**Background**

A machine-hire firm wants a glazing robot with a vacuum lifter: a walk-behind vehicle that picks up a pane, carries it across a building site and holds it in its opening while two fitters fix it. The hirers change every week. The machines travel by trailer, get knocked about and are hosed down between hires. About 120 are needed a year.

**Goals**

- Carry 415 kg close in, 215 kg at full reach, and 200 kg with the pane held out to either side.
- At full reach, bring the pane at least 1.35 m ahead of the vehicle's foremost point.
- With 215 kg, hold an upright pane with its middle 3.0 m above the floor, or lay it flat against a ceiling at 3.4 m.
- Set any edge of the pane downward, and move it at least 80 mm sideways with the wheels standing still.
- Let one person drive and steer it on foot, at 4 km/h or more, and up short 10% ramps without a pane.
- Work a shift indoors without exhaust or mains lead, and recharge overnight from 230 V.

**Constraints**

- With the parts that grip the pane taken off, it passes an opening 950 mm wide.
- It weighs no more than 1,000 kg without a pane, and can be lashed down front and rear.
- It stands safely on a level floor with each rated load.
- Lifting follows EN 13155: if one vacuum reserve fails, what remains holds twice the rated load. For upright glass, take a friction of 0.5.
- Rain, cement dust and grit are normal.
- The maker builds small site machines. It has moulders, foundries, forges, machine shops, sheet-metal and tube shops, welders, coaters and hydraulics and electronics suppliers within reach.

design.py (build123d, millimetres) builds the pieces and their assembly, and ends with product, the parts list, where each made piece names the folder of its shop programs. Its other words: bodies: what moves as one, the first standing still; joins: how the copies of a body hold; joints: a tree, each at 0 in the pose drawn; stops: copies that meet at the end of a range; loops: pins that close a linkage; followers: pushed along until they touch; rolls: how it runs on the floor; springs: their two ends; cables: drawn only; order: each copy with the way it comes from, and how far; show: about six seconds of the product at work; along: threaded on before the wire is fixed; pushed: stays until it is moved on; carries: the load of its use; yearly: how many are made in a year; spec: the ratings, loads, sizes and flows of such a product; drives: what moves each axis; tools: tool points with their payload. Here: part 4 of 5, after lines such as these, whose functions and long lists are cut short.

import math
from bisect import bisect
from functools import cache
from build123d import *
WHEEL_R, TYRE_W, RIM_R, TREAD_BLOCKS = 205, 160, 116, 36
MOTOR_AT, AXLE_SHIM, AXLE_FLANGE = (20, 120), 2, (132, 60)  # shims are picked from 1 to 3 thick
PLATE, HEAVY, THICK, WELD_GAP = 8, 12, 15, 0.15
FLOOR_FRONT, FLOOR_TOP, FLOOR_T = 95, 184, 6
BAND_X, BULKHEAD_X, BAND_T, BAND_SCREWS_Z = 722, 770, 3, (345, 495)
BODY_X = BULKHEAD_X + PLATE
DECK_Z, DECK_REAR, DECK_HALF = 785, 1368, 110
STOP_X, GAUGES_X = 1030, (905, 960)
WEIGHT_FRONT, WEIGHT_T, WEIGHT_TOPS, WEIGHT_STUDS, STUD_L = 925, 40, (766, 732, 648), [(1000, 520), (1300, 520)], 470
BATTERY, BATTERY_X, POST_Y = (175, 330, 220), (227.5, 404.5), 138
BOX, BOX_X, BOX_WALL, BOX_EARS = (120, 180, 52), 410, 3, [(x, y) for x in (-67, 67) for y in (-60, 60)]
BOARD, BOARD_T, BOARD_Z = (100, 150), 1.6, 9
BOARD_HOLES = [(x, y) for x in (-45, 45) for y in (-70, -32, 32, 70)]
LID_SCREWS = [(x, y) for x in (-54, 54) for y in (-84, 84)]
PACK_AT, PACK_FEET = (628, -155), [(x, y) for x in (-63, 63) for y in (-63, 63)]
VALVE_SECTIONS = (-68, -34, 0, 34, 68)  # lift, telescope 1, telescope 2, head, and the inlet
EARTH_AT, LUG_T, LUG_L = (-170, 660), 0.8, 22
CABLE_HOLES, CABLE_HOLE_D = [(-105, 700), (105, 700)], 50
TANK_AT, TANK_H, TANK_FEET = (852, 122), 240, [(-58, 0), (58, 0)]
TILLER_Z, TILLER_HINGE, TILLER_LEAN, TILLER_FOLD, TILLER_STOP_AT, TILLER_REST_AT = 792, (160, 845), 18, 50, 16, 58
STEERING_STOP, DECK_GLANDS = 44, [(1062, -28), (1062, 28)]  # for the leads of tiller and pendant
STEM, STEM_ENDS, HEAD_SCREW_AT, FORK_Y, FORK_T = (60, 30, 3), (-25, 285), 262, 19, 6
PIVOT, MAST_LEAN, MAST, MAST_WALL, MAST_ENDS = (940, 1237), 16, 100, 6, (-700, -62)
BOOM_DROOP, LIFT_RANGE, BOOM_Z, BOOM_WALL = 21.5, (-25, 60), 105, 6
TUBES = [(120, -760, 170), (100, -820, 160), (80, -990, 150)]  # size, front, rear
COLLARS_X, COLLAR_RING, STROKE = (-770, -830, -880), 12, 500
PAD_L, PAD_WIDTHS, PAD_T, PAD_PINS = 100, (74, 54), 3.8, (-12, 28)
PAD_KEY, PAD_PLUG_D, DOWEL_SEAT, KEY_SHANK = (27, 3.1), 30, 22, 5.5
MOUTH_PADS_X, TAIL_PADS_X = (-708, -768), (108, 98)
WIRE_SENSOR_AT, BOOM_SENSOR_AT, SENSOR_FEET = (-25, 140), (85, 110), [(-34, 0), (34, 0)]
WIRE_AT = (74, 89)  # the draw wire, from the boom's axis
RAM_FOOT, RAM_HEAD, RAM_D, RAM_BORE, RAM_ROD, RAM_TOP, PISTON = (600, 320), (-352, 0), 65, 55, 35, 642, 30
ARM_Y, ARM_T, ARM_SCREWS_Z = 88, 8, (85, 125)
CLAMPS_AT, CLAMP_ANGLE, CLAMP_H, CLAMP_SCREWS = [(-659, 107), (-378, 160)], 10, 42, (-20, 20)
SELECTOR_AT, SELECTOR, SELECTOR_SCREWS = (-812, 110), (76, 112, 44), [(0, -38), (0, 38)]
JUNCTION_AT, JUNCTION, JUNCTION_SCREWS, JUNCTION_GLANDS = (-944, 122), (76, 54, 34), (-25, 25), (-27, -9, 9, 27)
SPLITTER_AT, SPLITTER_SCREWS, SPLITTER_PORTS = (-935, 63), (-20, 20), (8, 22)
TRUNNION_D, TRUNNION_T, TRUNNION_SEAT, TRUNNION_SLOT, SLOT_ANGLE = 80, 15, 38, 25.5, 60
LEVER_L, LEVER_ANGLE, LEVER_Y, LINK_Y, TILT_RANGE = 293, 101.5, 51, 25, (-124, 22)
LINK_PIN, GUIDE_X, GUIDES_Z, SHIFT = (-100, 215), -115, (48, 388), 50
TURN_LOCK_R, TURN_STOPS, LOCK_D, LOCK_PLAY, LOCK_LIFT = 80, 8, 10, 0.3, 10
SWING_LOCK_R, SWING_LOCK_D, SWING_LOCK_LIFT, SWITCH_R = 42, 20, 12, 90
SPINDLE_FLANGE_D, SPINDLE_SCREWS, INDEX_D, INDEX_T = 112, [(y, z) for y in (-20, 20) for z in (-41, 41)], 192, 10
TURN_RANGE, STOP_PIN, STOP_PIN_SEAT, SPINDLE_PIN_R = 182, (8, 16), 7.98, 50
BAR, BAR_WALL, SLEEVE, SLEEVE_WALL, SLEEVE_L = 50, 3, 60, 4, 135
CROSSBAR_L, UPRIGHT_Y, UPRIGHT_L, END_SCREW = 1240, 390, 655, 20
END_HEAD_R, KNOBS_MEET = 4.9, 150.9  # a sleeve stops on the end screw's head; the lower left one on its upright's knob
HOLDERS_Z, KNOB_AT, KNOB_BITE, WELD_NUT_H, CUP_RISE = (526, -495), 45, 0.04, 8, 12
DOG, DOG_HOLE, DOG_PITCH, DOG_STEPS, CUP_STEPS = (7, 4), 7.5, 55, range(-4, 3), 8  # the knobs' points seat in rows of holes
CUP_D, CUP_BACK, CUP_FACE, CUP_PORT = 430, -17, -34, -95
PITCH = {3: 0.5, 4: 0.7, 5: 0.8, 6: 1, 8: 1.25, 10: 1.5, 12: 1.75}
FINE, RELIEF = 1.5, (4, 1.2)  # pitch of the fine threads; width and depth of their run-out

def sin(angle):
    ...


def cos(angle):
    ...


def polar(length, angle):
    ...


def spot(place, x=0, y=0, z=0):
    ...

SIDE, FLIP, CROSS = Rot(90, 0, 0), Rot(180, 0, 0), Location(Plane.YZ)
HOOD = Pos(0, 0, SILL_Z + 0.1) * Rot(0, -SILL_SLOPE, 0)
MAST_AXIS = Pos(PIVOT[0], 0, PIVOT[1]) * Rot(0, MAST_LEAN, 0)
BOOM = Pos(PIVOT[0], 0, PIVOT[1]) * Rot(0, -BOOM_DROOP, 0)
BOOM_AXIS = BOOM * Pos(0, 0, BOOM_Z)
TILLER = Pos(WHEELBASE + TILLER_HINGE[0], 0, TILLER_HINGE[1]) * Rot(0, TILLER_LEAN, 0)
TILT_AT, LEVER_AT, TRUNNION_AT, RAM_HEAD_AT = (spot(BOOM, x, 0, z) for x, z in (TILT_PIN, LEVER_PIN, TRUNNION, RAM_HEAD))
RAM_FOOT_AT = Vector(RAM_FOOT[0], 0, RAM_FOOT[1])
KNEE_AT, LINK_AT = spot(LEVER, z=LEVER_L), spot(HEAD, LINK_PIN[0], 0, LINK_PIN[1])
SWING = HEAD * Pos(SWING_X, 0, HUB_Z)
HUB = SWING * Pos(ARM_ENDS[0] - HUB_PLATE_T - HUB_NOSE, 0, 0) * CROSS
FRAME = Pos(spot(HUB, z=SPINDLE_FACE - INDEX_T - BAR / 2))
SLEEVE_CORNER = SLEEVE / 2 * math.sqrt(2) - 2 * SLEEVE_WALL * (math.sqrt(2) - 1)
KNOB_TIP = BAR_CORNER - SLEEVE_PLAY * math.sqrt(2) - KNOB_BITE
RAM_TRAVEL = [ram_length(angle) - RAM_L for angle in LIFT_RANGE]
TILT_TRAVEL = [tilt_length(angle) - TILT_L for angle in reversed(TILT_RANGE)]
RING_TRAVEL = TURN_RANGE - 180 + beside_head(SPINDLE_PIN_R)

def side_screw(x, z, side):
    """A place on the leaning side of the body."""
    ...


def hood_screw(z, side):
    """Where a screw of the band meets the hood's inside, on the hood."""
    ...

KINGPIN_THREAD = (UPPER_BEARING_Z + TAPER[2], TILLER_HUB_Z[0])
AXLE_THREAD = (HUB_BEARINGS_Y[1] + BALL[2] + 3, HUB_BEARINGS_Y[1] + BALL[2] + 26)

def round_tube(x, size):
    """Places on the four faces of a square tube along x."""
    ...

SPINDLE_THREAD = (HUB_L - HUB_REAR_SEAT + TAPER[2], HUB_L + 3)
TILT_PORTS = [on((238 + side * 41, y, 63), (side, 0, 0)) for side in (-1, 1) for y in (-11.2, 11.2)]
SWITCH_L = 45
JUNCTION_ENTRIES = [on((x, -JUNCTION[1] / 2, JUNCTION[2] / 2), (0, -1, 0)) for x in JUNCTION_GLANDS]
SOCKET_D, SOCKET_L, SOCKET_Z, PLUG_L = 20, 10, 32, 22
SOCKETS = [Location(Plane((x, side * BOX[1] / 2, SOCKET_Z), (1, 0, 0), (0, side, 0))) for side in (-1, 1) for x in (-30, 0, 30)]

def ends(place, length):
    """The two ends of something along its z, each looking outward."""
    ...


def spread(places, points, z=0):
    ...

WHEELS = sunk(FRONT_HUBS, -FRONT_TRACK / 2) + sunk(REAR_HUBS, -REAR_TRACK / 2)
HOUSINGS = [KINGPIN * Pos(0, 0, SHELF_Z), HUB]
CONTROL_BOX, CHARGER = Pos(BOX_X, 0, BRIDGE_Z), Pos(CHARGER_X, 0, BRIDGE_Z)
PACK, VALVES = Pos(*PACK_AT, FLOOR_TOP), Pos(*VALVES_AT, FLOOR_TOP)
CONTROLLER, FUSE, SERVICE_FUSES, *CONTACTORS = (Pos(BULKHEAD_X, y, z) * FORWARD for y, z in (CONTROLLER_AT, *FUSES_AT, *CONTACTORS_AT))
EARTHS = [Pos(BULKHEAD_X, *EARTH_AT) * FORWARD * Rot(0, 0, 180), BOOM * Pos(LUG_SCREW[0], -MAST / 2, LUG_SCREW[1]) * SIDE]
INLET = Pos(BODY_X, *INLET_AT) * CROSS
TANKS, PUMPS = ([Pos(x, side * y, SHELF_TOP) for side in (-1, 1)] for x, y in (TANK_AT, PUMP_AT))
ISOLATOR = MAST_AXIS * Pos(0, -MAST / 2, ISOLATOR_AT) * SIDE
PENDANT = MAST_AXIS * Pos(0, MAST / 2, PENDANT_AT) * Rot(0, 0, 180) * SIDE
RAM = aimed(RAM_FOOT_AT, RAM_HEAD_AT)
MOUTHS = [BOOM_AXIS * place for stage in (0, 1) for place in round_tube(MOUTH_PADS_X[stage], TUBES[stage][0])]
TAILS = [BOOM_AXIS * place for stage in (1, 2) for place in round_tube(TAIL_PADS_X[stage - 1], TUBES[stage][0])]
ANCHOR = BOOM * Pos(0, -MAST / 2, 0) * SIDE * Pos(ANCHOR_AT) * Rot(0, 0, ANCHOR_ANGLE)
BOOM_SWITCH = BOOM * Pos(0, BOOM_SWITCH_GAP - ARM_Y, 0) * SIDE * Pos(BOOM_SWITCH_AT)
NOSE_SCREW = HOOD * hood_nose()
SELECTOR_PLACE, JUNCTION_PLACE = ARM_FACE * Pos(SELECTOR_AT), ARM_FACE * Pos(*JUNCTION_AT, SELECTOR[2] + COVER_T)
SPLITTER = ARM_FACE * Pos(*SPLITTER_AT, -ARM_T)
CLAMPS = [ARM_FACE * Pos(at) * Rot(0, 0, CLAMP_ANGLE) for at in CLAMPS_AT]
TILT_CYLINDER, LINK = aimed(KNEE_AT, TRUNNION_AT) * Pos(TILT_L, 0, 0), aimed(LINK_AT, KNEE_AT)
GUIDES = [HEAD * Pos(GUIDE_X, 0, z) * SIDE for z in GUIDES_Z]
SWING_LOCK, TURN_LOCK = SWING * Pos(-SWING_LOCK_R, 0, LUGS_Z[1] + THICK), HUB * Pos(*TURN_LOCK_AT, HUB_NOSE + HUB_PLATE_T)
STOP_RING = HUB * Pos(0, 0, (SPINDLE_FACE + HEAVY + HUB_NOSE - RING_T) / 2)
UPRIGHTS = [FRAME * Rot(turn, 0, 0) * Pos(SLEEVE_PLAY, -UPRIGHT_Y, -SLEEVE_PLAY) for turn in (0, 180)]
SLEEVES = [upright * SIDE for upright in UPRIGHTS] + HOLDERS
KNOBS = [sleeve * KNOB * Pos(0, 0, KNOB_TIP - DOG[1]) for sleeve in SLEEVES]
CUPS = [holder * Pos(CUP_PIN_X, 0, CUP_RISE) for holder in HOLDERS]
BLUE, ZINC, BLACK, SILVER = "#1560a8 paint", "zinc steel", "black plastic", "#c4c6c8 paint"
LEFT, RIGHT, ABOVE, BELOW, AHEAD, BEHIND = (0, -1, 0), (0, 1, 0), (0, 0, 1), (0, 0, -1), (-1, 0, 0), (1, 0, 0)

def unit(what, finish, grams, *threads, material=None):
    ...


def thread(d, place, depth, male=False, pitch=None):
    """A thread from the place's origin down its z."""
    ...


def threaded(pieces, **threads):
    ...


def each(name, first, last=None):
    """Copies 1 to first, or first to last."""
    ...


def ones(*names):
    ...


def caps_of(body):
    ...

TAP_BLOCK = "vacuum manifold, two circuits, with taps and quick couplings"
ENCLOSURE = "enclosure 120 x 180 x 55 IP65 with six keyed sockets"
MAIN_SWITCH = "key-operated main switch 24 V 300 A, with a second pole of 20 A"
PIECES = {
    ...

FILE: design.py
    "Power pack": unit("hydraulic power pack 24 V 2 kW, 5 l/min, with 2.5 l tank, filter, thermal switch and relief valve at 210 bar", "black paint", 16000),
    "Valve block": unit("proportional valve block, inlet and four sections, 24 V 1.2 A coils", "aluminium", 6500),
    "Selector valve": unit("6/2 selector valve 24 V 1.2 A, tilt or shift", "black paint", 1500, *(thread(6, end, 11) for end in ends(Pos(0, 0, SELECTOR[2] / 2) * SIDE, SELECTOR[1]))),
    "Traction controller": unit("traction controller 24 V 150 A, IP65, with brake output and creep input", "aluminium", 1100),
    "Contactor": unit("sealed contactor 24 V 300 A, IP67", BLACK, 480), "Main fuse": unit("covered fuse holder with slow fuse 250 A", BLACK, 130),
    "Service fuses": unit("covered fuse holder with fuses 20 A and 15 A", BLACK, 110),
    "Control box": unit(ENCLOSURE, "light grey plastic", 300, *(thread(3, Pos(x, y, BOARD_Z), 7.5) for x, y in BOARD_HOLES), *(thread(4, Pos(x, y, BOX[2]), 12) for x, y in LID_SCREWS),
                        *(thread(SOCKET_D, socket * Pos(0, 0, SOCKET_L), SOCKET_L, True, 1) for socket in SOCKETS)),
    "Harness plug": unit("keyed circular plug IP67 with coupling nut M20 x 1, its leads potted in", BLACK, 30, thread(SOCKET_D, Location(), SOCKET_L - 2, pitch=1)),
    "Box lid": unit("enclosure lid 120 x 180 with gasket", "light grey plastic", 80),
    "Junction box": unit("junction box IP65 with terminals", "light grey plastic", 120, *(thread(5, Pos(x, 0, 0) * FLIP, 12) for x in JUNCTION_SCREWS),
                         *(thread(12, entry, 10, pitch=FINE) for entry in JUNCTION_ENTRIES)),
    "Vacuum splitter": unit("vacuum distributor, two circuits, with push-in ports for 8 mm tube", BLACK, 130, *(thread(5, Pos(x, 0, 0), 10) for x in SPLITTER_SCREWS)),
    "Vacuum tank": unit("vacuum reserve tank 1.4 l", "aluminium", 800, thread(12, Pos(0, 0, TANK_H), 12, pitch=FINE)),
    "Vacuum valve": unit("vacuum valve 24 V 0.3 A with filter, check valve and vacuum switch", BLACK, 260, thread(12, Location(), 10, True, FINE)),
    "Vacuum pump": unit("diaphragm vacuum pump 24 V 2 A, 30 l/min, -0.8 bar", "aluminium", 1300),
    "Vacuum gauge": unit("vacuum gauge 40 mm, -1 to 0 bar", "white plastic", 60, thread(10, Location(), 18, True, 1)),
    "Vacuum manifold": unit(TAP_BLOCK, "aluminium", 400), "Cup tap": unit(TAP_BLOCK, BLACK, 40),
    "Stop button": unit("emergency stop button M22 x 1, IP65, 24 V 6 A, with plug", "red plastic", 60, thread(22, Location(), PLATE, True, 1)),
    "Mains inlet": unit("mains inlet 230 V 16 A, IP65, with earth, D-size flange, gasket and cap", BLACK, 40),
    "Isolator": unit(MAIN_SWITCH, BLUE, 250), "Isolator key": unit(MAIN_SWITCH, "red plastic", 15),
    "Pendant": unit("wired pendant IP65 with ten keys, emergency stop, vacuum alarm with its own backup, and 3 m spiral lead", "grey plastic", 650),
    "Inclinometer": unit("inclinometer 5 V, analogue", BLACK, 110), "Wire sensor": unit("draw-wire sensor 2000 mm, 5 V, analogue", BLUE, 500),  # 814 are out drawn in, 1814 at full reach
}
threaded(PIECES, Kingpin=[thread(40, Pos(0, 0, KINGPIN_THREAD[1]), KINGPIN_THREAD[1] - KINGPIN_THREAD[0], True, FINE)],
         Pad_plug=[thread(PAD_PLUG_D, Location(), KEY_SHANK, True, FINE)],
         Spindle=[thread(40, Pos(0, 0, SPINDLE_THREAD[1]), SPINDLE_THREAD[1] - SPINDLE_THREAD[0], True, FINE)],
         Rear_axle=[thread(20, end, AXLE_THREAD[1] - AXLE_THREAD[0], True, FINE) for end in ends(Location(), 2 * AXLE_THREAD[1])],
         **{name: [thread(PAD_PLUG_D, place, BOOM_WALL, pitch=FINE) for place in spread(round_tube(x, size), [(dx, 0) for dx in PAD_PINS])]
            for name, x, (size, *_) in zip(("Outer_tube", "Middle_tube"), MOUTH_PADS_X, TUBES)})


def wheel(k):
    return [f"Tyre-{k}", f"Rim-{k}", f"Tyre valve-{k}", *each("Wheel bolt", 5 * k - 4, 5 * k)]


BODIES = {
    "chassis": ones("Floor"),
    "left drive wheel": ["Drive hub-1", *wheel(1)],
    "right drive wheel": ["Drive hub-2", *wheel(2)],
    "steering": [*ones("Kingpin", "Bearing nut", "Rear axle", "Tiller base", "Tiller stop", "Tiller rest", "Tiller hub", "Tiller key", "Spring post", "Tiller bolt", "Tiller nut"), *each("Bearing cone", 2), *each("Wheel bearing inner", 4), *each("Hub spacer", 2),
                 *each("Axle nut", 2), *each("Tiller fork", 2), *caps_of("steering")],
    "left rear wheel": ["Rear hub-1", "Hub cap-1", *each("Wheel bearing outer", 2), *wheel(3)],
    "right rear wheel": ["Rear hub-2", "Hub cap-2", *each("Wheel bearing outer", 3, 4), *wheel(4)],
    "tiller": [*ones("Tiller stem", "Tiller head", "Tiller grips", "Belly pad", "Head screw", "Head nut", "Stem boss", "Tiller spring"), "Spring post-2", *each("Stem bush", 2), *each("Thumb wheel", 2)],
    "ram barrel": ["Ram barrel-1", *each("Ram bush", 2)],
    "ram rod": ["Ram rod-1", *each("Ram bush", 3, 4)],
    "boom": [*ones("Outer tube", "Outer collar", "Boom pin", "Keeper", "Keeper screw", "Ram head pin", "Tail cap", "Telescope barrel", "Neck nut", "Wire sensor", "Inclinometer", "Loom tab", "Loom clamp", "Switch tab", "Boom switch"),
             "Keeper-3", "Keeper screw-3", *each("Clamp screw", 5, 6), *each("Pivot cheek", 2), *each("Ram lug", 2), "Lock washer-2", "Earth lug-2", "Earthing screw-2", *each("Tail screw", 4), *each("Wide pad", 4), *each("Pad plug", 8), *each("Sensor screw", 4), *caps_of("boom")],
    "middle section": [*ones("Middle tube", "Middle collar", "Telescope rod", "Long rod sleeve", "Rod nut"), *each("Rod washer", 2), "Telescope barrel-2", "Neck nut-2", *each("Wide pad", 5, 8), *each("Narrow pad", 4), *each("Pad plug", 9, 16), *each("Pad dowel", 8)],
    "inner section": [*ones("Inner tube", "Nose collar", "Long boss", "Lever boss", "Hose arm", "Selector valve", "Valve cover", "Junction box", "Vacuum splitter"), "Telescope rod-2", "Rod sleeve-1", "Rod nut-2", *each("Rod washer", 3, 4), *each("Nose plate", 2),
                      *each("Narrow pad", 5, 8), *each("Pad dowel", 9, 16), *each("Bush", 4), *each("Arm screw", 2), *each("Selector screw", 2), *each("Valve cover screw", 2), *each("Junction screw", 2),
                      *each("Splitter screw", 2), *each("Gland", 3, 6), *each("Hose clamp", 2), *each("Clamp screw", 4), *each("Trunnion cap", 2), *each("Tilt bush", 3, 4), *each("Trunnion screw", 8), *each("Grease nipple", 2)],
    "tilt barrel": ["Tilt barrel-1", *each("Hose fitting", 4)],
    "tilt rod": ["Tilt rod-1", *each("Tilt bush", 2)],
    "lever": [*each("Lever", 2), *each("Lever pin", 2), *each("Link spacer", 2), *caps_of("lever")],
    "link": [*each("Link plate", 2), "Long boss-2", *each("Bush", 5, 6), *each("Short bush", 2)],
    "bracket": [*each("Bracket cheek", 2), "Bracket back-1", *each("Bracket pin", 2), *each("Guide rod", 2), "Shift rod-1", *each("Shift rod screw", 2), "Inclinometer-2", "Gland-7", *each("Sensor screw", 5, 6), *caps_of("bracket")],
    "carriage": [*ones("Carriage plate", "Shift barrel", "Vacuum manifold", "Swing pin", "Thrust washer", "Swing lock", "Swing lug", "Switch lug", "Swing switch"), *each("Carriage boss", 2), *each("Big bush", 3, 6),
                 *each("Shift screw", 4), *each("Hose fitting", 5, 6), *each("Manifold screw", 2), *each("Cup tap", 2), *caps_of("carriage")],
    "swing lock": ones("Swing lock pin"),
    "arm": [*ones("Arm box", "Hub plate", "Hub housing", "Turn lock", "Plunger nut", "Dust cap"), *each("Arm ear", 2), *each("Short bush", 3, 4), *each("Bearing cup", 3, 4), "Shaft seal-2", *each("Stop pin", 2, 3)],
    "turn lock": ones("Turn lock pin"),
    "stop ring": ones("Stop ring"),
    "frame": [*ones("Spindle", "Stop pin", "Index disc", "Crossbar"), "Bearing nut-2", *each("Bearing cone", 3, 4), *each("Spindle screw", 4), *each("Tube plug", 2), *each("End screw", 2), *each("Rivet nut", 5, 6)],
    **{f"upright {k}": [f"Sleeve-{k}", f"Weld nut-{k}", *each("Upright", 2 * k - 1, 2 * k), *each("End screw", 2 * k + 1, 2 * k + 2), *each("Rivet nut", 2 * k + 5, 2 * k + 6)] for k in (1, 2)},
    **{f"knob {k}": [f"Star knob-{k}"] for k in range(1, 7)},
    **{f"cup {k}": [*(f"{name}-{k + 2}" for name in ("Sleeve", "Weld nut")),
                    *(f"{name}-{k}" for name in ("Fork spacer", "Cup fork", "Cup plate", "Cup seal", "Cup bolt", "Cup nut")), *each("Rubber spring", 2 * k - 1, 2 * k)] for k in range(1, 5)},
}


def joined(how, some, others):
    return [[a, b, how] for a in some for b in others]


def paired(how, some, others):
    return [[a, b, how] for a, b in zip(some, others)]


# All welds are MAG
JOINS = [
    *joined("weld", each("Rail", 2), ones("Floor", "Front plate", "Cross member", "Bulkhead")), *joined("weld", ones("Floor"), [*ones("Cross member", "Bulkhead"), *each("Battery stop", 2)]),
    *joined("weld", ones("Bumper"), ["Front plate-1", *each("Lashing eye", 2)]),
    *joined("weld", each("Spine plate", 2), ones("Floor", "Cross member", "Bulkhead", "Shelf", "Mast", "Deck", "Tail panel")),
    *joined("weld", ones("Bulkhead"), [*ones("Shelf", "Deck"), *each("Band", 2)]), *joined("weld", ones("Shelf"), ["Steering housing-1", *each("Cover tab", 4)]),
    *paired("weld", each("Spine plate", 2), each("Tail weight", 2)), ["Tiller base-1", "Tiller rest-1", "weld"],
    *joined("weld", ones("Deck"), ones("Steering housing", "Steering stop", "Mast")), ["Mast-1", "Mast cap-1", "weld"],
    *joined("weld", each("Mast ear", 2), ones("Mast cap", "Mast boss")), *joined("weld", each("Tiller fork", 2), ones("Tiller base", "Tiller stop")),
    *joined("weld", ones("Outer tube"), ["Outer collar-1", *each("Pivot cheek", 2), *each("Ram lug", 2)]), *paired("weld", ones("Middle tube", "Inner tube"), ones("Middle collar", "Nose collar")),
    *joined("weld", each("Nose plate", 2), ones("Inner tube", "Nose collar", "Long boss", "Lever boss")), *joined("weld", each("Link plate", 2), ["Long boss-2"]),
    *joined("weld", each("Bracket cheek", 2), ones("Bracket back")), *joined("weld", ones("Carriage plate"), each("Carriage boss", 2) + ones("Swing lug", "Switch lug")),
    *joined("weld", ones("Arm box"), ["Hub plate-1", *each("Arm ear", 2)]), *paired("weld", ones("Hub plate", "Index disc"), ones("Hub housing", "Crossbar")),
    *joined("weld", ["Sleeve-1"], each("Upright", 2)), *joined("weld", ["Sleeve-2"], each("Upright", 3, 4)), *paired("weld", each("Sleeve", 6), each("Weld nut", 6)),
    *paired("weld", each("Sleeve", 3, 6), each("Fork spacer", 4)), *paired("weld", each("Fork spacer", 4), each("Cup fork", 4)),
    *joined("weld", ones("Bulkhead"), each("Lashing eye", 3, 4)), *paired("weld", ones("Front plate", "Outer tube", "Outer tube", "Tiller base", "Tiller stem"), ones("Nose tab", "Loom tab", "Switch tab", "Tiller hub", "Stem boss")),
    *paired("weld", ["Tiller fork-2", "Tiller stem-1"], each("Spring post", 2)),
    *paired("press", 2 * ones("Ram barrel") + 2 * ones("Ram rod"), each("Ram bush", 4)), *paired("press", 2 * ones("Tilt rod") + each("Trunnion cap", 2), each("Tilt bush", 4)),
    *joined("press", ones("Stem boss"), each("Stem bush", 2)), ["Mast-1", "Mast plug-1", "press"],
    *paired("press", ones("Spindle", "Hub plate", "Hub plate"), each("Stop pin", 3)),
    *joined("press", ones("Mast boss"), each("Big bush", 2)), *joined("press", ["Carriage boss-1"], each("Big bush", 3, 4)), *joined("press", ["Carriage boss-2"], each("Big bush", 5, 6)),
    *joined("press", ["Long boss-1"], each("Bush", 2)), *joined("press", ones("Lever boss"), each("Bush", 3, 4)), *joined("press", ["Long boss-2"], each("Bush", 5, 6)),
    *paired("press", each("Link plate", 2) + each("Arm ear", 2), each("Short bush", 4)),
    *joined("press", ones("Steering housing"), [*each("Bearing cup", 2), "Shaft seal-1"]), *joined("press", ones("Hub housing"), [*each("Bearing cup", 3, 4), "Shaft seal-2"]),
    *joined("press", ["Rear hub-1"], [*each("Wheel bearing outer", 2), "Hub cap-1"]), *joined("press", ["Rear hub-2"], [*each("Wheel bearing outer", 3, 4), "Hub cap-2"]),
    ["Kingpin-1", "Rear axle-1", "press"], *joined("press", ones("Middle tube"), each("Pad dowel", 8)), *joined("press", ones("Inner tube"), each("Pad dowel", 9, 16)),
    *joined("press", ones("Crossbar"), each("Tube plug", 2)), ["Hub housing-1", "Dust cap-1", "press"], ["Steering housing-1", "Dust seal-1", "glue"],
    *paired("crimp", 4 * ones("Hood") + 2 * ones("Crossbar") + each("Upright", 4), each("Rivet nut", 10)), *joined("glue", ones("Battery bridge"), each("Hold-down strip", 2)),
    *joined("glue", ones("Pendant"), each("Pendant magnet", 2)), *joined("magnet", each("Pendant magnet", 2), ones("Mast")),
]


def way(place, x=0, y=0, z=0):
    """A direction of the place, in the product's frame."""
    return tuple(spot(place, x, y, z) - place.position)


def hinge(name, base, moves, at, axis=(0, 1, 0), **more):
    return {"name": name, "type": "hinge", "on": base, "moves": moves, "at": tuple(at), "axis": axis, **more}


def slide(name, base, moves, at, axis, travel, **more):
    return {**hinge(name, base, moves, at, axis, **more), "type": "slide", "range": list(travel)}


def sleeve_slide(name, base, k, outward, bar, inner, outer):
    """Sleeve k is set by hand along its bar, between two distances from the middle of its base."""
    middle = FRAME if base == "frame" else UPRIGHTS[int(base[-1]) - 1]
    drawn = (SLEEVES[k - 1].position - middle.position).dot(Vector(outward))
    return slide(name, base, name, SLEEVES[k - 1].position, outward, (inner - drawn, outer - drawn), holds_by=[f"Star knob-{k}", bar], after={f"knob {k}": KNOB_OPEN})


# Out of its hole, a knob's point grips the bar's corner by friction; the quarter turn more that frees it is left out
KNOB_OPEN, KNOB_OFF = 360 * DOG[1] / PITCH[10], 360 * math.ceil((SLEEVE_CORNER + WELD_NUT_H - KNOB_TIP) / PITCH[10])
UPRIGHT_ROOM = ((INDEX_D + SLEEVE_L) / 2, (CROSSBAR_L - SLEEVE_L) / 2 - 2 * END_SCREW - END_HEAD_R)
CUP_ROOM = ((SLEEVE + SLEEVE_L) / 2, (SLEEVE - SLEEVE_L) / 2 + UPRIGHT_L - END_SCREW - END_HEAD_R)

JOINTS = [
    hinge("left drive", "chassis", "left drive wheel", WHEELS[0].position),
    hinge("right drive", "chassis", "right drive wheel", WHEELS[1].position),
    hinge("steering", "chassis", "steering", HOUSINGS[0].position, (0, 0, 1), range=[-90, 90], holds_by="hand"),
    hinge("left rear wheel", "steering", "left rear wheel", WHEELS[2].position),
    hinge("right rear wheel", "steering", "right rear wheel", WHEELS[3].position),
    hinge("tiller", "steering", "tiller", TILLER.position, range=[0, TILLER_FOLD], holds_by="hand"),
    hinge("lift", "chassis", "boom", BOOM.position, range=[angle + BOOM_DROOP for angle in LIFT_RANGE]),
    hinge("ram foot", "chassis", "ram barrel", RAM_FOOT_AT),
    slide("ram stroke", "ram barrel", "ram rod", RAM_FOOT_AT, way(RAM, 1), RAM_TRAVEL),
    slide("telescope 1", "boom", "middle section", BOOM_AXIS.position, way(BOOM, -1), (0, STROKE)),
    slide("telescope 2", "middle section", "inner section", BOOM_AXIS.position, way(BOOM, -1), (0, STROKE)),
    hinge("tilt", "inner section", "bracket", TILT_AT, range=list(TILT_RANGE)),
    hinge("lever", "inner section", "lever", LEVER_AT),
    hinge("knee", "lever", "link", KNEE_AT),
    hinge("trunnion", "inner section", "tilt barrel", TRUNNION_AT),
    slide("tilt stroke", "tilt barrel", "tilt rod", TRUNNION_AT, way(TILT_CYLINDER, -1), TILT_TRAVEL),
    slide("side shift", "bracket", "carriage", GUIDES[0].position, (0, 1, 0), (-SHIFT, SHIFT)),
    slide("swing lock", "carriage", "swing lock", SWING_LOCK.position, (0, 0, 1), (0, SWING_LOCK_LIFT), holds_by=ones("Swing lock", "Swing lock pin")),
    hinge("swing", "carriage", "arm", SWING.position, (0, 0, 1), range=[-90, 90], after={"swing lock": SWING_LOCK_LIFT}, holds_by=["Swing lock pin-1", "Arm ear-2"]),
    slide("turn lock", "arm", "turn lock", TURN_LOCK.position, (1, 0, 0), (0, LOCK_LIFT), holds_by=ones("Turn lock", "Turn lock pin")),
    hinge("rotation", "arm", "frame", HUB.position, (1, 0, 0), range=[-TURN_RANGE, TURN_RANGE], after={"turn lock": LOCK_LIFT}, holds_by=ones("Turn lock pin", "Index disc")),
    hinge("stop ring", "arm", "stop ring", STOP_RING.position, (1, 0, 0), range=[-RING_TRAVEL, RING_TRAVEL]),
    *(sleeve_slide(f"upright {k}", "frame", k, side, "Crossbar-1", *UPRIGHT_ROOM) for k, side in ((1, LEFT), (2, RIGHT))),
    sleeve_slide("cup 1", "upright 1", 3, ABOVE, "Upright-1", *CUP_ROOM),
    sleeve_slide("cup 2", "upright 1", 4, BELOW, "Upright-2", KNOBS_MEET, CUP_ROOM[1]),
    sleeve_slide("cup 3", "upright 2", 5, ABOVE, "Upright-4", *CUP_ROOM),
    sleeve_slide("cup 4", "upright 2", 6, BELOW, "Upright-3", *CUP_ROOM),
    *({**hinge(f"knob {k}", base, f"knob {k}", place.position, way(place, z=1)), "type": "screw", "pitch": PITCH[10], "range": [0, KNOB_OFF], "comes_out": True}
      for k, (base, place) in enumerate(zip(("upright 1", "upright 2", "cup 1", "cup 2", "cup 3", "cup 4"), KNOBS), 1)),
]


def stops(joint, *copies):
    """The first two copies meet at the start of the range, the last two at its end."""
    return [{"joint": joint, "at": at, "between": list(two)} for entry in JOINTS if entry["name"] == joint for at, two in zip(entry["range"], (copies[:2], copies[-2:]))]


UP_MAST, OVER_BOOM, UNDER_BOOM, NOSEWARD, TAILWARD = way(MAST_AXIS, z=1), way(BOOM, z=1), way(BOOM, z=-1), way(BOOM, -1), way(BOOM, 1)


def put(copies, coming_from, travel):
    return {"put": [copies] if isinstance(copies, str) else copies, "from": coming_from, "travel": travel}


def steer(copies, *path, **more):
    return {"put": [copies] if isinstance(copies, str) else copies, "path": list(path), **more}


def pair(name, first=1, travel=60, ways=(LEFT, RIGHT)):
    return [put(f"{name}-{first + k}", coming_from, travel) for k, coming_from in enumerate(ways)]


def group(name, first, *steps):
    return {"group": name, "steps": [{"put": [first] if isinstance(first, str) else first}, *steps]}


def capped(k, ways=(LEFT, RIGHT)):
    """The caps of the pin PINS[k]."""
    return pair("Pin cap", 2 * k + 1, 30, ways) + pair("Cap screw", 2 * k + 1, 40, ways)


def bearing(k, coming_from, rings=("Bearing cup", "Bearing cone")):
    return put([f"{ring}-{k}" for ring in rings], coming_from, 80)


def rear_hub(k, outward, inward):
    balls = ("Wheel bearing inner", "Wheel bearing outer")
    return [group(f"rear hub {k}", f"Rear hub-{k}", bearing(2 * k - 1, inward, balls), put(f"Hub spacer-{k}", outward, 130), bearing(2 * k, outward, balls)),
            put(f"@rear hub {k}", outward, 150), put(f"Axle nut-{k}", outward, 40), put(f"Hub cap-{k}", outward, 40)]


def pad(k, at_tail):
    """The pad on face k of the eight that the two stages have."""
    return f"{('Wide', 'Narrow')[k // 4]} pad-{k % 4 + 1 + 4 * at_tail}"


def tail_pads(first):
    """Dowels and pads on the four faces of a section's tail."""
    return [step for k in range(first, first + 4) for step in (put(each("Pad dowel", 2 * k + 1, 2 * k + 2), way(TAILS[k], z=1), 20), put(pad(k, True), way(TAILS[k], z=1), 20))]


def drawn_out(section):
    return {copy: way(BOOM, -200) for copy in section}


def mouth_pads(first, section):
    """The section is drawn out a little while its pads go in."""
    return [step for k in range(first, first + 4) for step in (steer(pad(k, False), way(BOOM, -120), way(MOUTHS[k], z=12), aside=drawn_out(section)), put(each("Pad plug", 2 * k + 1, 2 * k + 2), way(MOUTHS[k], z=1), 14))]


def telescope(k, sleeve):
    """A cylinder in its collar, with what lies behind the next collar on its rod."""
    return [steer([f"Telescope barrel-{k}", f"Telescope rod-{k}"], way(BOOM, 130), (0, 100, 0)), *(put(copy, NOSEWARD, 110) for copy in (f"Neck nut-{k}", f"Rod washer-{2 * k - 1}", sleeve))]


def rod_end(k, **more):
    return [steer(copy, way(BOOM, -45), (0, 60, 0), **more) for copy in (f"Rod washer-{2 * k}", f"Rod nut-{k}")]


def keeper(k, outward):
    return [put(f"Keeper-{k}", outward, 12), put(f"Keeper screw-{k}", outward, 18)]


def on_corner(name, k):
    return put(f"{name}-{k}", way(KNOBS[k - 1], z=1), 40)


def cup_holder(k):
    return [group(f"holder {k}", f"Sleeve-{k + 2}", put(f"Fork spacer-{k}", AHEAD, 30), put(f"Cup fork-{k}", AHEAD, 30), on_corner("Weld nut", k + 2), put([f"Cup plate-{k}", f"Cup seal-{k}"], AHEAD, 60),
                  put(each("Rubber spring", 2 * k - 1, 2 * k), LEFT, 60), put(f"Cup bolt-{k}", ABOVE, 130), steer(f"Cup nut-{k}", (0, 0, -18), (0, 60, 0))),
            put(f"@holder {k}", ABOVE if k % 2 else BELOW, 350), on_corner("Star knob", k + 2)]


INNER = [*ones("Inner tube", "Nose collar", "Long boss", "Lever boss"), *each("Nose plate", 2), *each("Bush", 4), *each("Pad dowel", 9, 16), *each("Narrow pad", 5, 8)]
NESTED = [*ones("Middle tube", "Middle collar"), *each("Pad dowel", 8), *each("Wide pad", 5, 8), *each("Narrow pad", 4), *each("Pad plug", 9, 16), *INNER,
          "Telescope barrel-2", "Neck nut-2", "Telescope rod-2", "Rod sleeve-1", "Rod washer-3"]

ORDER = [
    # The chassis is welded and coated
    {"put": ["Floor-1"]}, *pair("Rail"), put("Front plate-1", AHEAD, 40), put("Bumper-1", AHEAD, 40), put(each("Lashing eye", 2), AHEAD, 40),
    put(["Cross member-1", *each("Battery stop", 2)], ABOVE, 140), put("Bulkhead-1", BEHIND, 40), put(each("Lashing eye", 3, 4), BEHIND, 40), put("Nose tab-1", ABOVE, 40),
    put("Shelf-1", BEHIND, 40), put(each("Spine plate", 2), ABOVE, 650),
    put("Tail weight-1", ABOVE, 360), put("Tail weight-2", ABOVE, 360), put("Steering housing-1", ABOVE, 400), put("Deck-1", ABOVE, 40), put("Tail panel-1", BEHIND, 150), *pair("Band", travel=160),
    put(each("Cover tab", 2), LEFT, 40), put(each("Cover tab", 3, 4), RIGHT, 40), put("Steering stop-1", ABOVE, 40),
    group("mast", "Mast-1", put("Mast cap-1", UP_MAST, 40), put(each("Mast ear", 2), UP_MAST, 40), put("Mast boss-1", LEFT, 140)),
    put("@mast", UP_MAST, 300), *pair("Big bush"), put(each("Grommet", 2), AHEAD, 20),
    # Steering, axles and wheels
    bearing(1, BELOW), put("Shaft seal-1", BELOW, 30), bearing(2, ABOVE),
    group("kingpin", "Kingpin-1", put("Rear axle-1", LEFT, 220)), put("@kingpin", BELOW, 660), put("Bearing nut-1", ABOVE, 60),
    *rear_hub(1, LEFT, RIGHT), *rear_hub(2, RIGHT, LEFT),
    put(["Transaxle-1", *each("Drive hub", 2)], BELOW, 260), put(each("Axle shim", 2), ABOVE, 80), put([f"Axle bolt-{k}" for k in (1, 3, 5, 7)], LEFT, 30), put([f"Axle bolt-{k}" for k in (2, 4, 6, 8)], RIGHT, 30),
    *(step for k, side in enumerate((LEFT, RIGHT) * 2, 1) for step in (put(wheel(k)[:3], side, 240), put(wheel(k)[3:], side, 100))),
    # Under the hood
    group("ram", ones("Ram barrel", "Ram rod"), *pair("Ram bush"), *pair("Ram bush", 3)), put("@ram", way(RAM, 1), 520), put("Ram foot pin-1", LEFT, 340), *keeper(2, LEFT), *capped(0),
    put("Mains inlet-1", BEHIND, 40), put(each("Inlet screw", 2), BEHIND, 20),
    steer("Valve block-1", (0, 0, 110), (-60, 0, 0), (0, 0, 520)), steer(each("Floor screw", 5, 8), (0, 0, 130), (-60, 0, 0), (0, 0, 500)),
    put(["Traction controller-1", *each("Contactor", 2), *ones("Main fuse", "Service fuses")], AHEAD, 1100), put(each("Bulkhead screw", 12), AHEAD, 100),
    *(put(copy, AHEAD, 100) for copy in ones("Lock washer", "Earth lug", "Earthing screw")),
    put("Power pack-1", ABOVE, 620), put(each("Floor screw", 4), ABOVE, 30),
    put(each("Battery", 2), ABOVE, 260), group("bridge", "Battery bridge-1", put(each("Hold-down strip", 2), BELOW, 240)), put("@bridge", ABOVE, 260),
    put(each("Bridge screw", 4), ABOVE, 240), put(ones("Charger", "Control box"), ABOVE, 60), put(each("Box screw", 8), ABOVE, 80),
    put("Control board-1", ABOVE, 60), put(each("Board screw", len(BOARD_HOLES)), ABOVE, 60), put("Box lid-1", ABOVE, 30), put(each("Lid screw", 4), ABOVE, 30),
    put(each("Harness plug", 3), LEFT, 20), put(each("Harness plug", 4, 6), RIGHT, 20),
    group("hood", "Hood-1", *(put(f"Rivet nut-{k}", way(HOOD * hood_screw(z, side), z=1), 30) for k, (side, z) in enumerate(((s, z) for s in (-1, 1) for z in BAND_SCREWS_Z), 1))),
    steer("@hood", way(HOOD, -60), (0, 0, 950)), *(put(each("Hood screw", 2 * k + 1, 2 * k + 2), way(side_screw(0, 0, side), z=1), 30) for k, side in enumerate((-1, 1))),
    *(put(copy, way(NOSE_SCREW, z=1), 30) for copy in ones("Nose washer", "Nose screw")),
    # Under the covers
    put(["Stop button-1", *each("Vacuum gauge", 2), *each("Gland", 2)], ABOVE, 50),
    *(step for k, side in ((1, -1), (2, 1)) for step in (group(f"vacuum tank {k}", f"Vacuum tank-{k}", put(f"Vacuum valve-{k}", ABOVE, 30)), steer(f"@vacuum tank {k}", (0, 0, 55), (0, side * 200, 0)))),
    put(each("Shelf screw", 4), ABOVE, 30), put(each("Vacuum pump", 2), ABOVE, 360), put(each("Shelf screw", 5, 8), ABOVE, 100),
    *(steer(f"{name}-{first + j}", (0, side * ((3 - k) * WEIGHT_T + 13), 0), (0, 0, 380))
      for k, (name, first) in enumerate((("Tall weight", 1), ("Tall weight", 3), ("Middle weight", 1))) for j, side in enumerate((-1, 1))),
    put(each("Low weight", 2), ABOVE, 380), put(each("Weight stud", 2), LEFT, 500),
    *(put([f"{name}-{k}", f"{name}-{k + 2}"], side, 60) for name in ("Weight washer", "Weight nut") for k, side in ((1, LEFT), (2, RIGHT))),
    put("Left cover-1", LEFT, 200), put("Right cover-1", RIGHT, 200),
    *(put(each("Cover screw", 4 * k + 1, 4 * k + 4), way(side_screw(0, 0, side), z=1), 30) for k, side in enumerate((-1, 1))), put(each("Cover screw", 9, 14), ABOVE, 30),
    put("Hose guard-1", AHEAD, 80), *pair("Guard screw", 1, 30), *pair("Guard screw", 3, 30),
    put(ones("Isolator", "Isolator key"), LEFT, 60), put(each("Isolator screw", 2), LEFT, 40), put("Mast plug-1", RIGHT, 20),
    group("pendant", "Pendant-1", put(each("Pendant magnet", 2), LEFT, 20)), put("@pendant", RIGHT, 40),
    # Tiller
    group("tiller base", "Tiller base-1", put("Tiller hub-1", ABOVE, 40), put(each("Tiller fork", 2), ABOVE, 40), put(ones("Tiller stop", "Tiller rest"), ABOVE, 60), put("Spring post-1", RIGHT, 20)),
    steer("Tiller key-1", (0, 8, 0), (0, 0, 40)), put("Dust seal-1", ABOVE, 40), put("@tiller base", ABOVE, 40),
    group("stem", "Tiller stem-1", put("Stem boss-1", LEFT, 50), put("Spring post-2", RIGHT, 20), *pair("Stem bush")),
    put("Pin cap-20", ABOVE, 30), put("Cap screw-20", ABOVE, 40), put("@stem", way(TILLER, z=1), 80),
    put("Tiller bolt-1", LEFT, 90), put("Tiller nut-1", RIGHT, 40), put("Tiller spring-1", RIGHT, 40),
    put([*ones("Tiller head", "Tiller grips", "Belly pad"), *each("Thumb wheel", 2)], way(TILLER, z=1), 80), put("Head screw-1", LEFT, 70), put("Head nut-1", RIGHT, 30),
    # Boom
    group("outer section", "Outer tube-1", put("Outer collar-1", NOSEWARD, 40), *pair("Pivot cheek"), put([*each("Ram lug", 2), "Loom tab-1"], UNDER_BOOM, 40), put("Switch tab-1", LEFT, 40),
          *(put(f"{name}-2", LEFT, 30) for name in ("Lock washer", "Earth lug", "Earthing screw"))),
    put("@outer section", OVER_BOOM, 200), put("Boom pin-1", LEFT, 170), *keeper(1, LEFT), put("Pin cap-21", LEFT, 30), put("Cap screw-21", LEFT, 40),
    put("Pin cap-19", RIGHT, 30), put("Cap screw-19", RIGHT, 40), put("Ram head pin-1", RIGHT, 130), *keeper(3, RIGHT), *capped(1), *telescope(1, "Long rod sleeve-1"),
    group("inner section", "Inner tube-1", put("Nose collar-1", NOSEWARD, 150), *pair("Nose plate"), put(ones("Long boss", "Lever boss"), LEFT, 260), *pair("Bush"), *pair("Bush", 3), *tail_pads(4)),
    group("sliding sections", "Middle tube-1", put("Middle collar-1", NOSEWARD, 40), *tail_pads(0), *telescope(2, "Rod sleeve-1"), put("@inner section", NOSEWARD, 1000), *mouth_pads(4, INNER)),
    put("@sliding sections", NOSEWARD, 950), *mouth_pads(0, NESTED), *rod_end(1, aside=drawn_out(INNER)), *rod_end(2),
    put("Boom switch-1", LEFT, 60), put("Loom clamp-1", LEFT, 40), put(each("Clamp screw", 5, 6), LEFT, 60),
    put("Tail cap-1", TAILWARD, 60), put(["Tail screw-1", "Tail screw-3"], LEFT, 30), put(["Tail screw-2", "Tail screw-4"], RIGHT, 30),
    put(ones("Wire sensor", "Inclinometer"), RIGHT, 90), put(each("Sensor screw", 4), RIGHT, 90),
    # Tilt linkage
    group("tilt cylinder", ones("Tilt barrel", "Tilt rod"), *(put(f"Hose fitting-{k}", way(TILT_CYLINDER * port, z=1), 20) for k, port in enumerate(TILT_PORTS, 1)), *pair("Tilt bush")),
    put("@tilt cylinder", way(BOOM, cos(SLOT_ANGLE), 0, sin(SLOT_ANGLE)), 150),
    *(step for k, side, inward in ((1, LEFT, RIGHT), (2, RIGHT, LEFT)) for step in (group(f"trunnion {k}", f"Trunnion cap-{k}", put(f"Tilt bush-{k + 2}", inward, 30), put(f"Grease nipple-{k}", side, 20)),
                                                                                    put(f"@trunnion {k}", side, 40), put(each("Trunnion screw", 4 * k - 3, 4 * k), side, 40))),
    group("link", "Long boss-2", *pair("Link plate", travel=130), *pair("Bush", 5), *pair("Short bush")), put("@link", AHEAD, 300),
    put(each("Lever pin", 2), LEFT, 160), *pair("Link spacer"), *pair("Lever"), *capped(6), *capped(7),
    group("bracket", "Bracket back-1", *pair("Bracket cheek")), put("@bracket", ABOVE, 500), put(each("Bracket pin", 2), LEFT, 290), *capped(2), *capped(3),
    put("Inclinometer-2", AHEAD, 90), put(each("Sensor screw", 5, 6), AHEAD, 90), put("Gland-7", BEHIND, 20),
    group("hose arm", "Hose arm-1", put("Vacuum splitter-1", RIGHT, 40), put(each("Splitter screw", 2), LEFT, 30)),
    put("@hose arm", LEFT, 60), put(each("Arm screw", 2), LEFT, 30), put(["Selector valve-1", *each("Hose clamp", 2)], LEFT, 40), put([*each("Selector screw", 2), *each("Clamp screw", 4)], LEFT, 60),
    group("valve cover", "Valve cover-1", put("Junction box-1", LEFT, 30), put(each("Junction screw", 2), RIGHT, 60), put(each("Gland", 3, 6), UNDER_BOOM, 30)),
    put("@valve cover", LEFT, 70), *pair("Valve cover screw", 1, 30, (UNDER_BOOM, OVER_BOOM)),
    # Carriage, swing arm and hub
    group("carriage", "Carriage plate-1", put(each("Carriage boss", 2), BEHIND, 30), put(ones("Swing lug", "Switch lug"), AHEAD, 30), *pair("Big bush", 3), *pair("Big bush", 5), put("Swing switch-1", BELOW, 25),
          put(ones("Shift barrel", "Shift rod"), BEHIND, 60), put(each("Shift screw", 4), AHEAD, 40), put(each("Hose fitting", 5, 6), BELOW, 20), put(["Vacuum manifold-1", *each("Cup tap", 2)], AHEAD, 30), put(each("Manifold screw", 2), AHEAD, 140)),
    put("@carriage", AHEAD, 100), put(each("Guide rod", 2), LEFT, 290), *capped(4), *capped(5), *pair("Shift rod screw"),
    group("hub", "Hub plate-1", put("Hub housing-1", BEHIND, 30)),  # a 5 mm fillet behind the plate only: the nose stays clean for the stop ring
    group("spindle", "Spindle-1", put("Stop pin-1", BEHIND, 30)),
    group("arm", "Arm box-1", *pair("Arm ear", 1, 30, (BELOW, ABOVE)), put("@hub", AHEAD, 140), *pair("Short bush", 3, 30, (BELOW, ABOVE)), put(each("Stop pin", 2, 3), AHEAD, 30),
          bearing(3, AHEAD), put("Shaft seal-2", AHEAD, 30), put(["Bearing cup-4", "Bearing cone-4"], BEHIND, 260), put("Stop ring-1", AHEAD, 30), put("@spindle", AHEAD, 140), put("Bearing nut-2", BEHIND, 260),
          put("Dust cap-1", BEHIND, 260), put(ones("Turn lock", "Turn lock pin"), BEHIND, 330), put("Plunger nut-1", AHEAD, 50)),
    put("Thrust washer-1", AHEAD, 120), put("@arm", AHEAD, 150), put("Swing pin-1", ABOVE, 270), *capped(8, (ABOVE, BELOW)), put(ones("Swing lock", "Swing lock pin"), ABOVE, 140),
    # Cup frame
    group("crossbar", "Index disc-1", put("Crossbar-1", AHEAD, 30)), put("@crossbar", AHEAD, 40), put(each("Spindle screw", 4), AHEAD, 70),
    *(step for k, side, ways in ((1, LEFT, (ABOVE, BELOW)), (2, RIGHT, (BELOW, ABOVE))) for step in (group(f"upright {k}", f"Sleeve-{k}", *pair("Upright", 2 * k - 1, 30, ways), on_corner("Weld nut", k)),
                                                                                                        put(f"@upright {k}", side, 330), on_corner("Star knob", k))),
    *(step for k in range(1, 5) for step in cup_holder(k)), put(each("Rivet nut", 5, 10), BEHIND, 30), put(each("End screw", 6), BEHIND, 30), *pair("Tube plug", 1, 30),
]

HOSE, LEAD, PLUS, EARTH, TUBE = "#1c1c1e rubber", "#3a3a3c rubber", "#b02020 rubber", "#8fb020 rubber", "#1f5fd0 plastic"


def cable(d, finish, *stations):
    """A smooth run through points; a body's name carries the points that follow it."""
    body, points = "chassis", []
    for station in stations:
        if isinstance(station, str):
            body = station
        else:
            points.append((body, Vector(station)))
    chords = [b - a for (_, a), (_, b) in zip(points, points[1:])]
    ways = [a / a.length**2 + b / b.length**2 for a, b in zip(chords, chords[1:])]
    first, last = (chord.normalized() * 2 * chord.normalized().dot(inner.normalized()) - inner.normalized() for chord, inner in ((chords[0], ways[0]), (chords[-1], ways[-1])))
    return {"d": d, "finish": finish, "through": [[body, tuple(point), tuple(heading.normalized())] for (body, point), heading in zip(points, [first, *ways, last])]}


def via(place, *points):
    return [spot(place, *point) for point in points]


def coil(start, end, turns, radius=21, tail=45):
    """Spiral tube or lead that opens out from its axis at both ends."""
    axis, length = Location(Plane(start, z_dir=Vector(end) - Vector(start))), math.dist(start, end)
    return [start, *(spot(axis, *polar(radius, 90 * k), tail + (length - 2 * tail) * k / (4 * turns)) for k in range(4 * turns + 1)), end]


def plug(k, across=0, up=0):
    """Out of the back of a harness plug on the control box."""
    return [spot(CONTROL_BOX * Pos(across, 0, up) * SOCKETS[k], z=PLUG_L + out) for out in (0, 8)]


def to_board(k, header, across=0):
    """From the back of a socket to a header of the board."""
    socket, (x, y) = CONTROL_BOX * Pos(across, 0, 0) * SOCKETS[k], BOARD_PLUGS[header]
    return [spot(socket, z=-BOX_WALL), spot(socket, z=-BOX_WALL - 6), *via(CONTROL_BOX, ((x + SOCKETS[k].position.X + across) / 2, (y + 0.9 * SOCKETS[k].position.Y) / 2, SOCKET_Z + 3), (x, y, BOARD_Z + BOARD_T + 12))]


def post(k, side):
    return BATTERY_X[k], side * POST_Y, FLOOR_TOP + BATTERY[2] + 21


def bulkhead(side, across, up):
    """Out of the hood's room through a hole in the bulkhead."""
    y, z = CABLE_HOLES[side > 0]
    return [(BULKHEAD_X - 70, y + across, z + up - 12), (BODY_X, y + across, z + up)]


def through_deck(k):
    return [(*DECK_GLANDS[k], DECK_Z + z) for z in (-22, -8, 22, 32)]


def from_junction(k):
    return via(JUNCTION_PLACE * JUNCTION_ENTRIES[k], (0, 0, -6), (0, 0, 9), (0, 0, 24), (0, 0, 30))


def in_mast(x, y, top):
    return via(MAST_AXIS, (x, y, MAST_ENDS[0] - 10), (x, y, MAST_ENDS[0] + 60), (x, y, top - 70), (x, y, top))


BOARD_PLUGS = {"plus": (43, -8), "minus": (43, -13), "stop": (43, 20), "sensors": (-44, 0), "pendant": (10, -23), "switches": (30, -23), "valves": (0, 60), "coils": (0, -60)}
STUD_OF = {"fuse in": spot(FUSE, 0, -22, 43), "fuse out": spot(FUSE, 0, 22, 43), "main in": spot(CONTACTORS[0], 14, 0, 81), "main out": spot(CONTACTORS[0], -14, 0, 81),
           "pump in": spot(CONTACTORS[1], 14, 0, 81), "pump out": spot(CONTACTORS[1], -14, 0, 81), "pack +": spot(PACK, 22, 0, 429), "pack -": spot(PACK, -22, 0, 429),
           **{f"{name} {end}": spot(SERVICE_FUSES, x, y, 41) for name, x in (("charge", 8), ("control", -8)) for end, y in (("in", 22), ("out", -22))},
           **{name: spot(CONTROLLER, x, 45, 57) for name, x in (("B+", -42), ("B-", -14), ("M+", 14), ("M-", 42))}}
PORTS = [spot(VALVES, x, y, 100) for x in VALVE_SECTIONS for y in (-18, 18)]
ELBOWS = [via(cup, (CUP_BACK + 12, 0, CUP_PORT - 55), (CUP_BACK + 8, 0, CUP_PORT - 25), (CUP_BACK + 8, 0, CUP_PORT - 8)) for cup in CUPS]
LOOM_Y = -ARM_Y - ARM_T - CLAMP_H / 2
TO_CUPS = [[via(SPLITTER, (x, -21, -depth), (x, -38, -depth)) for x in SPLITTER_SCREWS] for depth in SPLITTER_PORTS]  # circuit, then upper and lower cup
EARTH_ENDS = [via(place, (LUG_L - 7, 0, 3 + LUG_T), (LUG_L + 2, 0, 3 + LUG_T), (LUG_L + 14, 0, 7)) for place in EARTHS]
LOOM_FEET = [(700, -30, 672), (700, 2, 672), (700, 31, 672)]  # where leads and tubes join the looms of the head and of the two telescope cylinders
UP_THE_MAST = [[foot, *via(MAST_AXIS, (-72, foot[1], -480), (-68, foot[1], -300), (-68, foot[1], -190), top)] for foot, top in zip(LOOM_FEET, ((-76, -44, -122), (-72, 26, -122), (-70, 36, -128)))]
ISOLATOR_STUDS = {name: spot(ISOLATOR, x, y, -45) for name, x, y in (("main in", 11, -4), ("main out", -11, -4), ("control in", 6, 12), ("control out", -6, 12))}
MOTOR_BOX = Pos(MOTOR_AT[0] + 55, 110, WHEEL_R + MOTOR_AT[1] + 35)

# Supply: 24 V, two batteries in series, slow 250 A fuse, isolator and main contactor of 300 A, in 50 mm2. Driving and lifting together take 170 A, and 255 A for seconds
#   traction controller 150 A (25 mm2) -> transaxle motor 1.2 kW (16 mm2), its brake and speed sensor; its inputs are the tiller head, the charger's inhibit, and the board's TRAVEL and FAST
#   pump contactor 300 A -> power pack 2 kW, 105 A (25 mm2)
# Control: 24 V from the battery's side of the main fuse, through a 15 A fuse and the isolator's second pole, so that vacuum and alarm outlast a blown main fuse
#   control board, with 10 A of its own; its 5 V 1 A rail feeds the processor and the sensors
#     outputs: eight valve coils and the selector valve (1.2 A each, two at a time), two vacuum pumps (2 A), two release valves (0.3 A), both contactor coils (0.5 A)
#     inputs: pendant (RS-485), two inclinometers, draw wire, pressure transducer, two vacuum switches, and the swing switch by way of the junction box
#   The stop buttons on the deck and the pendant lie in series with the feed of all valve and contactor coils: the drives stop, the brake closes, the vacuum stays
#   The release valves are fed only through two keys of the pendant in series: the processor alone can't vent a cup
# Load monitor: 415 kg drawn in, 215 kg at full reach. With the swing switch open, or its lead broken, it allows 200 kg, the boom drawn in and no higher than level
#   FAST is given only with the boom drawn in, no higher than level, and the arm ahead. Without it the drive creeps at 0.2 m/s, on a ramp of 0.05 g
#   FAST feeds the boom switch, and the switch's output goes on to the traction controller, past the processor: with the boom out, or the lead broken, the drive creeps
# Charging: 230 V from the inlet in the bulkhead to the charger, with an earth wire to the chassis; 24 V 15 A from the charger through a 20 A fuse and the main fuse
# Vacuum: -0.75 bar gives 9.4 kN a cup. Square to the pane, either circuit holds 4.6 times the rated load. Upright, at a friction of 0.5, both hold 4.6 times it and one 2.3 times
# A wrapped loom is drawn as one cable: that of the head holds two hoses, two vacuum tubes and a lead, the others two hoses each
CABLES = [
    # Power
    cable(13, PLUS, post(0, -1), (316, -160, 430), post(1, -1)),
    cable(13, PLUS, post(1, 1), (480, 160, 440), (600, 170, 540), (680, 160, 566), STUD_OF["fuse in"]),
    cable(13, PLUS, STUD_OF["fuse out"], (690, 110, 605), (668, 66, 560), (684, 26, 505), *in_mast(11, 28, -225), ISOLATOR_STUDS["main in"]),
    cable(13, PLUS, STUD_OF["main in"], (670, 56, 480), (700, 18, 486), *in_mast(-11, 28, -225), ISOLATOR_STUDS["main out"]),
    cable(10, PLUS, STUD_OF["main out"], (686, 147, 482), STUD_OF["pump in"]),
    cable(10, PLUS, STUD_OF["main out"], (676, 105, 530), (668, 20, 560), (690, -70, 575), STUD_OF["B+"]),
    cable(10, PLUS, STUD_OF["pump out"], (670, 190, 560), (655, 100, 625), (655, -60, 625), STUD_OF["pack +"]),
    cable(10, LEAD, STUD_OF["pack -"], (650, -130, 640), (700, -130, 625), STUD_OF["B-"]),
    cable(13, LEAD, STUD_OF["pack -"], (550, -110, 600), (490, 20, 530), (380, 150, 490), (290, 160, 435), post(0, 1)),
    *(cable(8, finish, STUD_OF[stud], (700, y, 625), (630, y + 45, 660), (500, y + 120, 580), (300, y + 200, 510), (140, y + 265, 470), spot(MOTOR_BOX, 0, y + 176, 50), spot(MOTOR_BOX, 0, y + 176))
      for stud, y, finish in (("M+", -162, PLUS), ("M-", -178, LEAD))),
    cable(6, LEAD, spot(CONTROLLER, 0, -45, 42), (705, -120, 480), (660, -72, 490), (560, -60, 520), (300, 0, 495), (140, 70, 460), spot(MOTOR_BOX, 0, -18, 50), spot(MOTOR_BOX, 0, -18)),
    cable(8, LEAD, spot(INLET, 4, 0, -28), (722, -202, 361), (680, -224, 366), (610, -230, 376), (500, -215, 420), (400, -185, 458), (320, -152, 466), spot(CHARGER, 20, -120, 42), spot(CHARGER, 10, -88, 35)),
    cable(4, EARTH, spot(INLET, -6, 0, -28), (725, -204, 372), (712, -170, 405), (712, -105, 422), (704, -72, 470), (692, -72, 600), (725, -95, 655), *reversed(EARTH_ENDS[0])),
    cable(5, LEAD, spot(CHARGER, -15, 88, 35), spot(CHARGER, -17, 115, 30), post(0, 1)),
    cable(5, PLUS, spot(CHARGER, 30, 88, 35), (290, 130, 452), (350, 172, 468), (500, 195, 500), (640, 205, 545), (700, 195, 566), STUD_OF["charge out"]),
    cable(5, PLUS, STUD_OF["charge in"], (704, 168, 614), STUD_OF["fuse out"]),
    cable(5, PLUS, STUD_OF["fuse in"], (700, 168, 580), (702, 200, 604), STUD_OF["control in"]),
    cable(5, PLUS, STUD_OF["control out"], (690, 190, 545), (660, 120, 525), (660, 50, 500), (700, 6, 505), *in_mast(8, 12, -190), spot(ISOLATOR, 6, 0, -68), ISOLATOR_STUDS["control in"]),
    cable(5, LEAD, spot(CHARGER, -20, -88, 35), spot(CHARGER, -10, -125, 45), (330, -150, 490), (500, -105, 502), (620, -72, 500), (685, -110, 490), spot(CONTROLLER, 25, -55, 62), spot(CONTROLLER, 25, -55, 42)),
    # Control
    cable(5, LEAD, *plug(3, -3), (350, 135, 440), (290, 142, 430), post(0, 1)),
    cable(5, PLUS, *plug(3, 3), (405, 145, 466), (520, 140, 490), (620, 80, 470), (696, 2, 490), *in_mast(-8, 12, -190), spot(ISOLATOR, -6, 0, -68), ISOLATOR_STUDS["control out"]),
    cable(8, LEAD, *plug(4, 0, 3.5), (435, 140, 455), (505, 200, 420), (570, 228, 310), spot(VALVES, VALVE_SECTIONS[0], 80, 59)),
    *(cable(5, LEAD, *plug(4, dx, -4), (440, 135, 440), (560, y - 10, 420), (690, y, 420), spot(place, 0, -31, 35)) for dx, y, place in ((-3, 110, CONTACTORS[0]), (3, 185, CONTACTORS[1]))),
    cable(7, LEAD, *plug(2, -4), (465, -135, 455), (540, -90, 480), (630, -74, 480), (700, -110, 470), spot(CONTROLLER, -25, -55, 42)),
    cable(5, LEAD, *plug(1, -4), (425, -135, 470), (500, -90, 520), (552, -50, 640), (552, -42, 735), (518, -34, 762), (490, 0, 740), (518, 34, 762), (552, 42, 735), (545, 38, 620), (505, 24, 490),
          "ram barrel", *via(RAM, (108, 6, RAM_D / 2 + 62), (100, 0, RAM_D / 2 + 38))),  # the transducer's lead has its slack in a loop above the hood
    *(cable(5, LEAD, *plug(k, 4, up), (470, side * 135, 470), (580, side * 110, 620), *bulkhead(side, side * 12, up * 3), *ending)
      for k, side, tank, pump in ((2, -1, TANKS[0], PUMPS[0]), (5, 1, TANKS[1], PUMPS[1]))
      for up, ending in ((3, [spot(tank, -25, 0, TANK_H + 25)]), (-3, [(805, side * 150, 660), (820, side * 190, 580), spot(pump, -25, 0, 92)]))),
    cable(5, LEAD, *plug(1, 4), (440, -135, 475), (560, -105, 620), *bulkhead(-1, 14, 10), (850, -75, 722), (910, -50, 712), (985, -10, 715), (STOP_X, 0, DECK_Z - 45)),
    *(cable(d, finish, *to_board(k, header, across)) for d, finish, k, header, across in (  # inside the box; the stop loop goes on in the pendant's lead
        (5, LEAD, 0, "coils", 3), (5, LEAD, 0, "sensors", -4), (5, LEAD, 1, "sensors", -4), (5, LEAD, 1, "stop", 4), (5, LEAD, 2, "coils", -4), (5, LEAD, 2, "switches", 4),
        (4, LEAD, 3, "minus", -3), (4, PLUS, 3, "plus", 3), (5, LEAD, 4, "valves", 0), (5, LEAD, 5, "pendant", -4), (4, LEAD, 5, "stop", 0), (5, LEAD, 5, "switches", 4))),
    cable(6, LEAD, spot(CONTROLLER, -45, -20, 42), (700, -90, 540), (690, -84, 620), *bulkhead(-1, 14, -4), (850, -72, 702), (920, -48, 695), (1030, -32, 705), *through_deck(0), (1090, -45, 845), (1137, -45, 852),
          "steering", (1175, -12, 835), (1215, 0, 815), (1255, 0, 811), "tiller", *via(TILLER, (-16, 0, -10), (-16, 0, 30), (-14, 0, 150), (-14, 0, STEM_ENDS[1]))),
    cable(6, LEAD, *plug(5, -4), (460, 135, 475), (570, 95, 620), *bulkhead(1, -14, 8), (850, 72, 712), (920, 48, 708), (1030, 32, 708), *through_deck(1), (1060, 42, 838), (1054, 66, 832),
          *coil((1040, 76, 814), (828, 76, 814), 27, 18, 18), (818, 76, 832), spot(PENDANT, 0, -105, 25), spot(PENDANT, 0, -85, 25)),  # 3 m of spiral lead lie on the deck
    cable(7, LEAD, *plug(0, 3), (400, -140, 477), (540, -85, 600), (650, -50, 650), LOOM_FEET[0]),
    cable(5, LEAD, *plug(0, -4, 3), (395, -140, 487), (550, -70, 600), (655, -50, 640), *UP_THE_MAST[1],
          "boom", *via(BOOM, (-92, 76, -58), (-66, 92, -20), (-40, 92, 60), (WIRE_SENSOR_AT[0] - 10, 90, WIRE_SENSOR_AT[1] - 32))),
    cable(4, LEAD, *EARTH_ENDS[0], (725, -95, 648), (694, -62, 650), *UP_THE_MAST[0], "boom", *via(BOOM, (-80, -78, -40), (-98, -66, -8)), *reversed(EARTH_ENDS[1])),  # bonds the boom past its lined bushes
    cable(5, LEAD, "boom", *via(BOOM, (WIRE_SENSOR_AT[0] + 12, 90, WIRE_SENSOR_AT[1] - 32), (0, 90, 72), (55, 80, 62), (BOOM_SENSOR_AT[0], 72, BOOM_SENSOR_AT[1] - 18))),
    cable(5, LEAD, "boom", *via(BOOM, (-24, 74, WIRE_SENSOR_AT[1] - 32), (-36, 72, 94), (-66, 68, 98), (-84, 66, 130), (-92, 62, 164), (-104, 44, 171), (-150, 10, 170), (-300, -4, 170), (-365, -8, 172)),
          spot(BOOM_SWITCH, z=-SWITCH_L - 12), spot(BOOM_SWITCH, z=-SWITCH_L)),  # the boom switch shares the draw-wire sensor's lead down the mast
    cable(1, "steel", "boom", spot(BOOM_AXIS, WIRE_SENSOR_AT[0] - 26, *WIRE_AT), "inner section", *via(BOOM_AXIS, (COLLARS_X[2] + THICK, *WIRE_AT), (COLLARS_X[2], *WIRE_AT))),  # the draw wire
    # Oil and vacuum under the hood
    *(cable(13, HOSE, spot(PACK, x, 75, 228), (PACK_AT[0] + x + 14, -45, 410), (PACK_AT[0] + x + 22, 50, 405), (port.X - 25, port.Y - 30, 365), port) for x, port in ((12, PORTS[8]), (26, PORTS[9]))),
    *(cable(13, HOSE, port, (port.X - 8, port.Y - 10, 350), (570, 85, 395 + x - 85), "ram barrel", spot(RAM, x, 25, RAM_D / 2 + 20)) for x, port in ((85, PORTS[0]), (110, PORTS[1]))),
    *(cable(8, TUBE, spot(pump, -35, 0, 92), (800, side * 180, 600), (808, side * 170, 680), spot(tank, -10, side * 18, TANK_H + 18)) for side, tank, pump in zip((-1, 1), TANKS, PUMPS)),
    *(cable(8, TUBE, spot(tank, 41, 0, TANK_H + 18), (912, side * 85, 697), (min(x, 918), side * 50, 702), (x, 0, DECK_Z - 18)) for side, tank, x in zip((-1, 1), TANKS, GAUGES_X)),
    *(cable(8, TUBE, spot(tank, -25, 0, TANK_H + 8), *reversed(bulkhead(side, 0, -14)), (690, side * 55, 655), LOOM_FEET[0]) for side, tank in zip((-1, 1), TANKS)),

    # The looms up the mast and along the boom
    # The head's loom goes forward under the boom, turns into its anchor and comes back; its loop round the tail rolls forward half as far as the nose.
    # 1540 lie free between the anchor and the hose arm, and full reach needs 1150
    cable(30, HOSE, (PORTS[6] + PORTS[7]) / 2, (672, 140, 400), (655, 95, 500), (676, 50, 570), (689, 5, 612), *UP_THE_MAST[0][:-1],
          "boom", *via(BOOM, (-148, -22, -52), (-165, -14, 6), (-215, -4, 12), (-252, 12, -36), (-284, 54, -64), (-360, 96, -54), (-480, 106, -34), (-595, 100, -14), (-668, 62, 0), (-690, 12, 6), (-662, -46, 6)),
          *(spot(ANCHOR, x, 0, CLAMP_H / 2) for x in (-14, 14)),
          "middle section", *via(BOOM, (-10, LOOM_Y, -42), (90, LOOM_Y, -14), (154, LOOM_Y, 34), (192, LOOM_Y, 116), (182, LOOM_Y, 209), (119, LOOM_Y, 267), (17, LOOM_Y, 286), (-91, LOOM_Y, 272), (-234, LOOM_Y, 222)),
          "inner section", *(spot(clamp, x, 0, CLAMP_H / 2) for clamp in reversed(CLAMPS) for x in (14, -14)), spot(SELECTOR_PLACE, SELECTOR[0] / 2, -6, CLAMP_H / 2)),
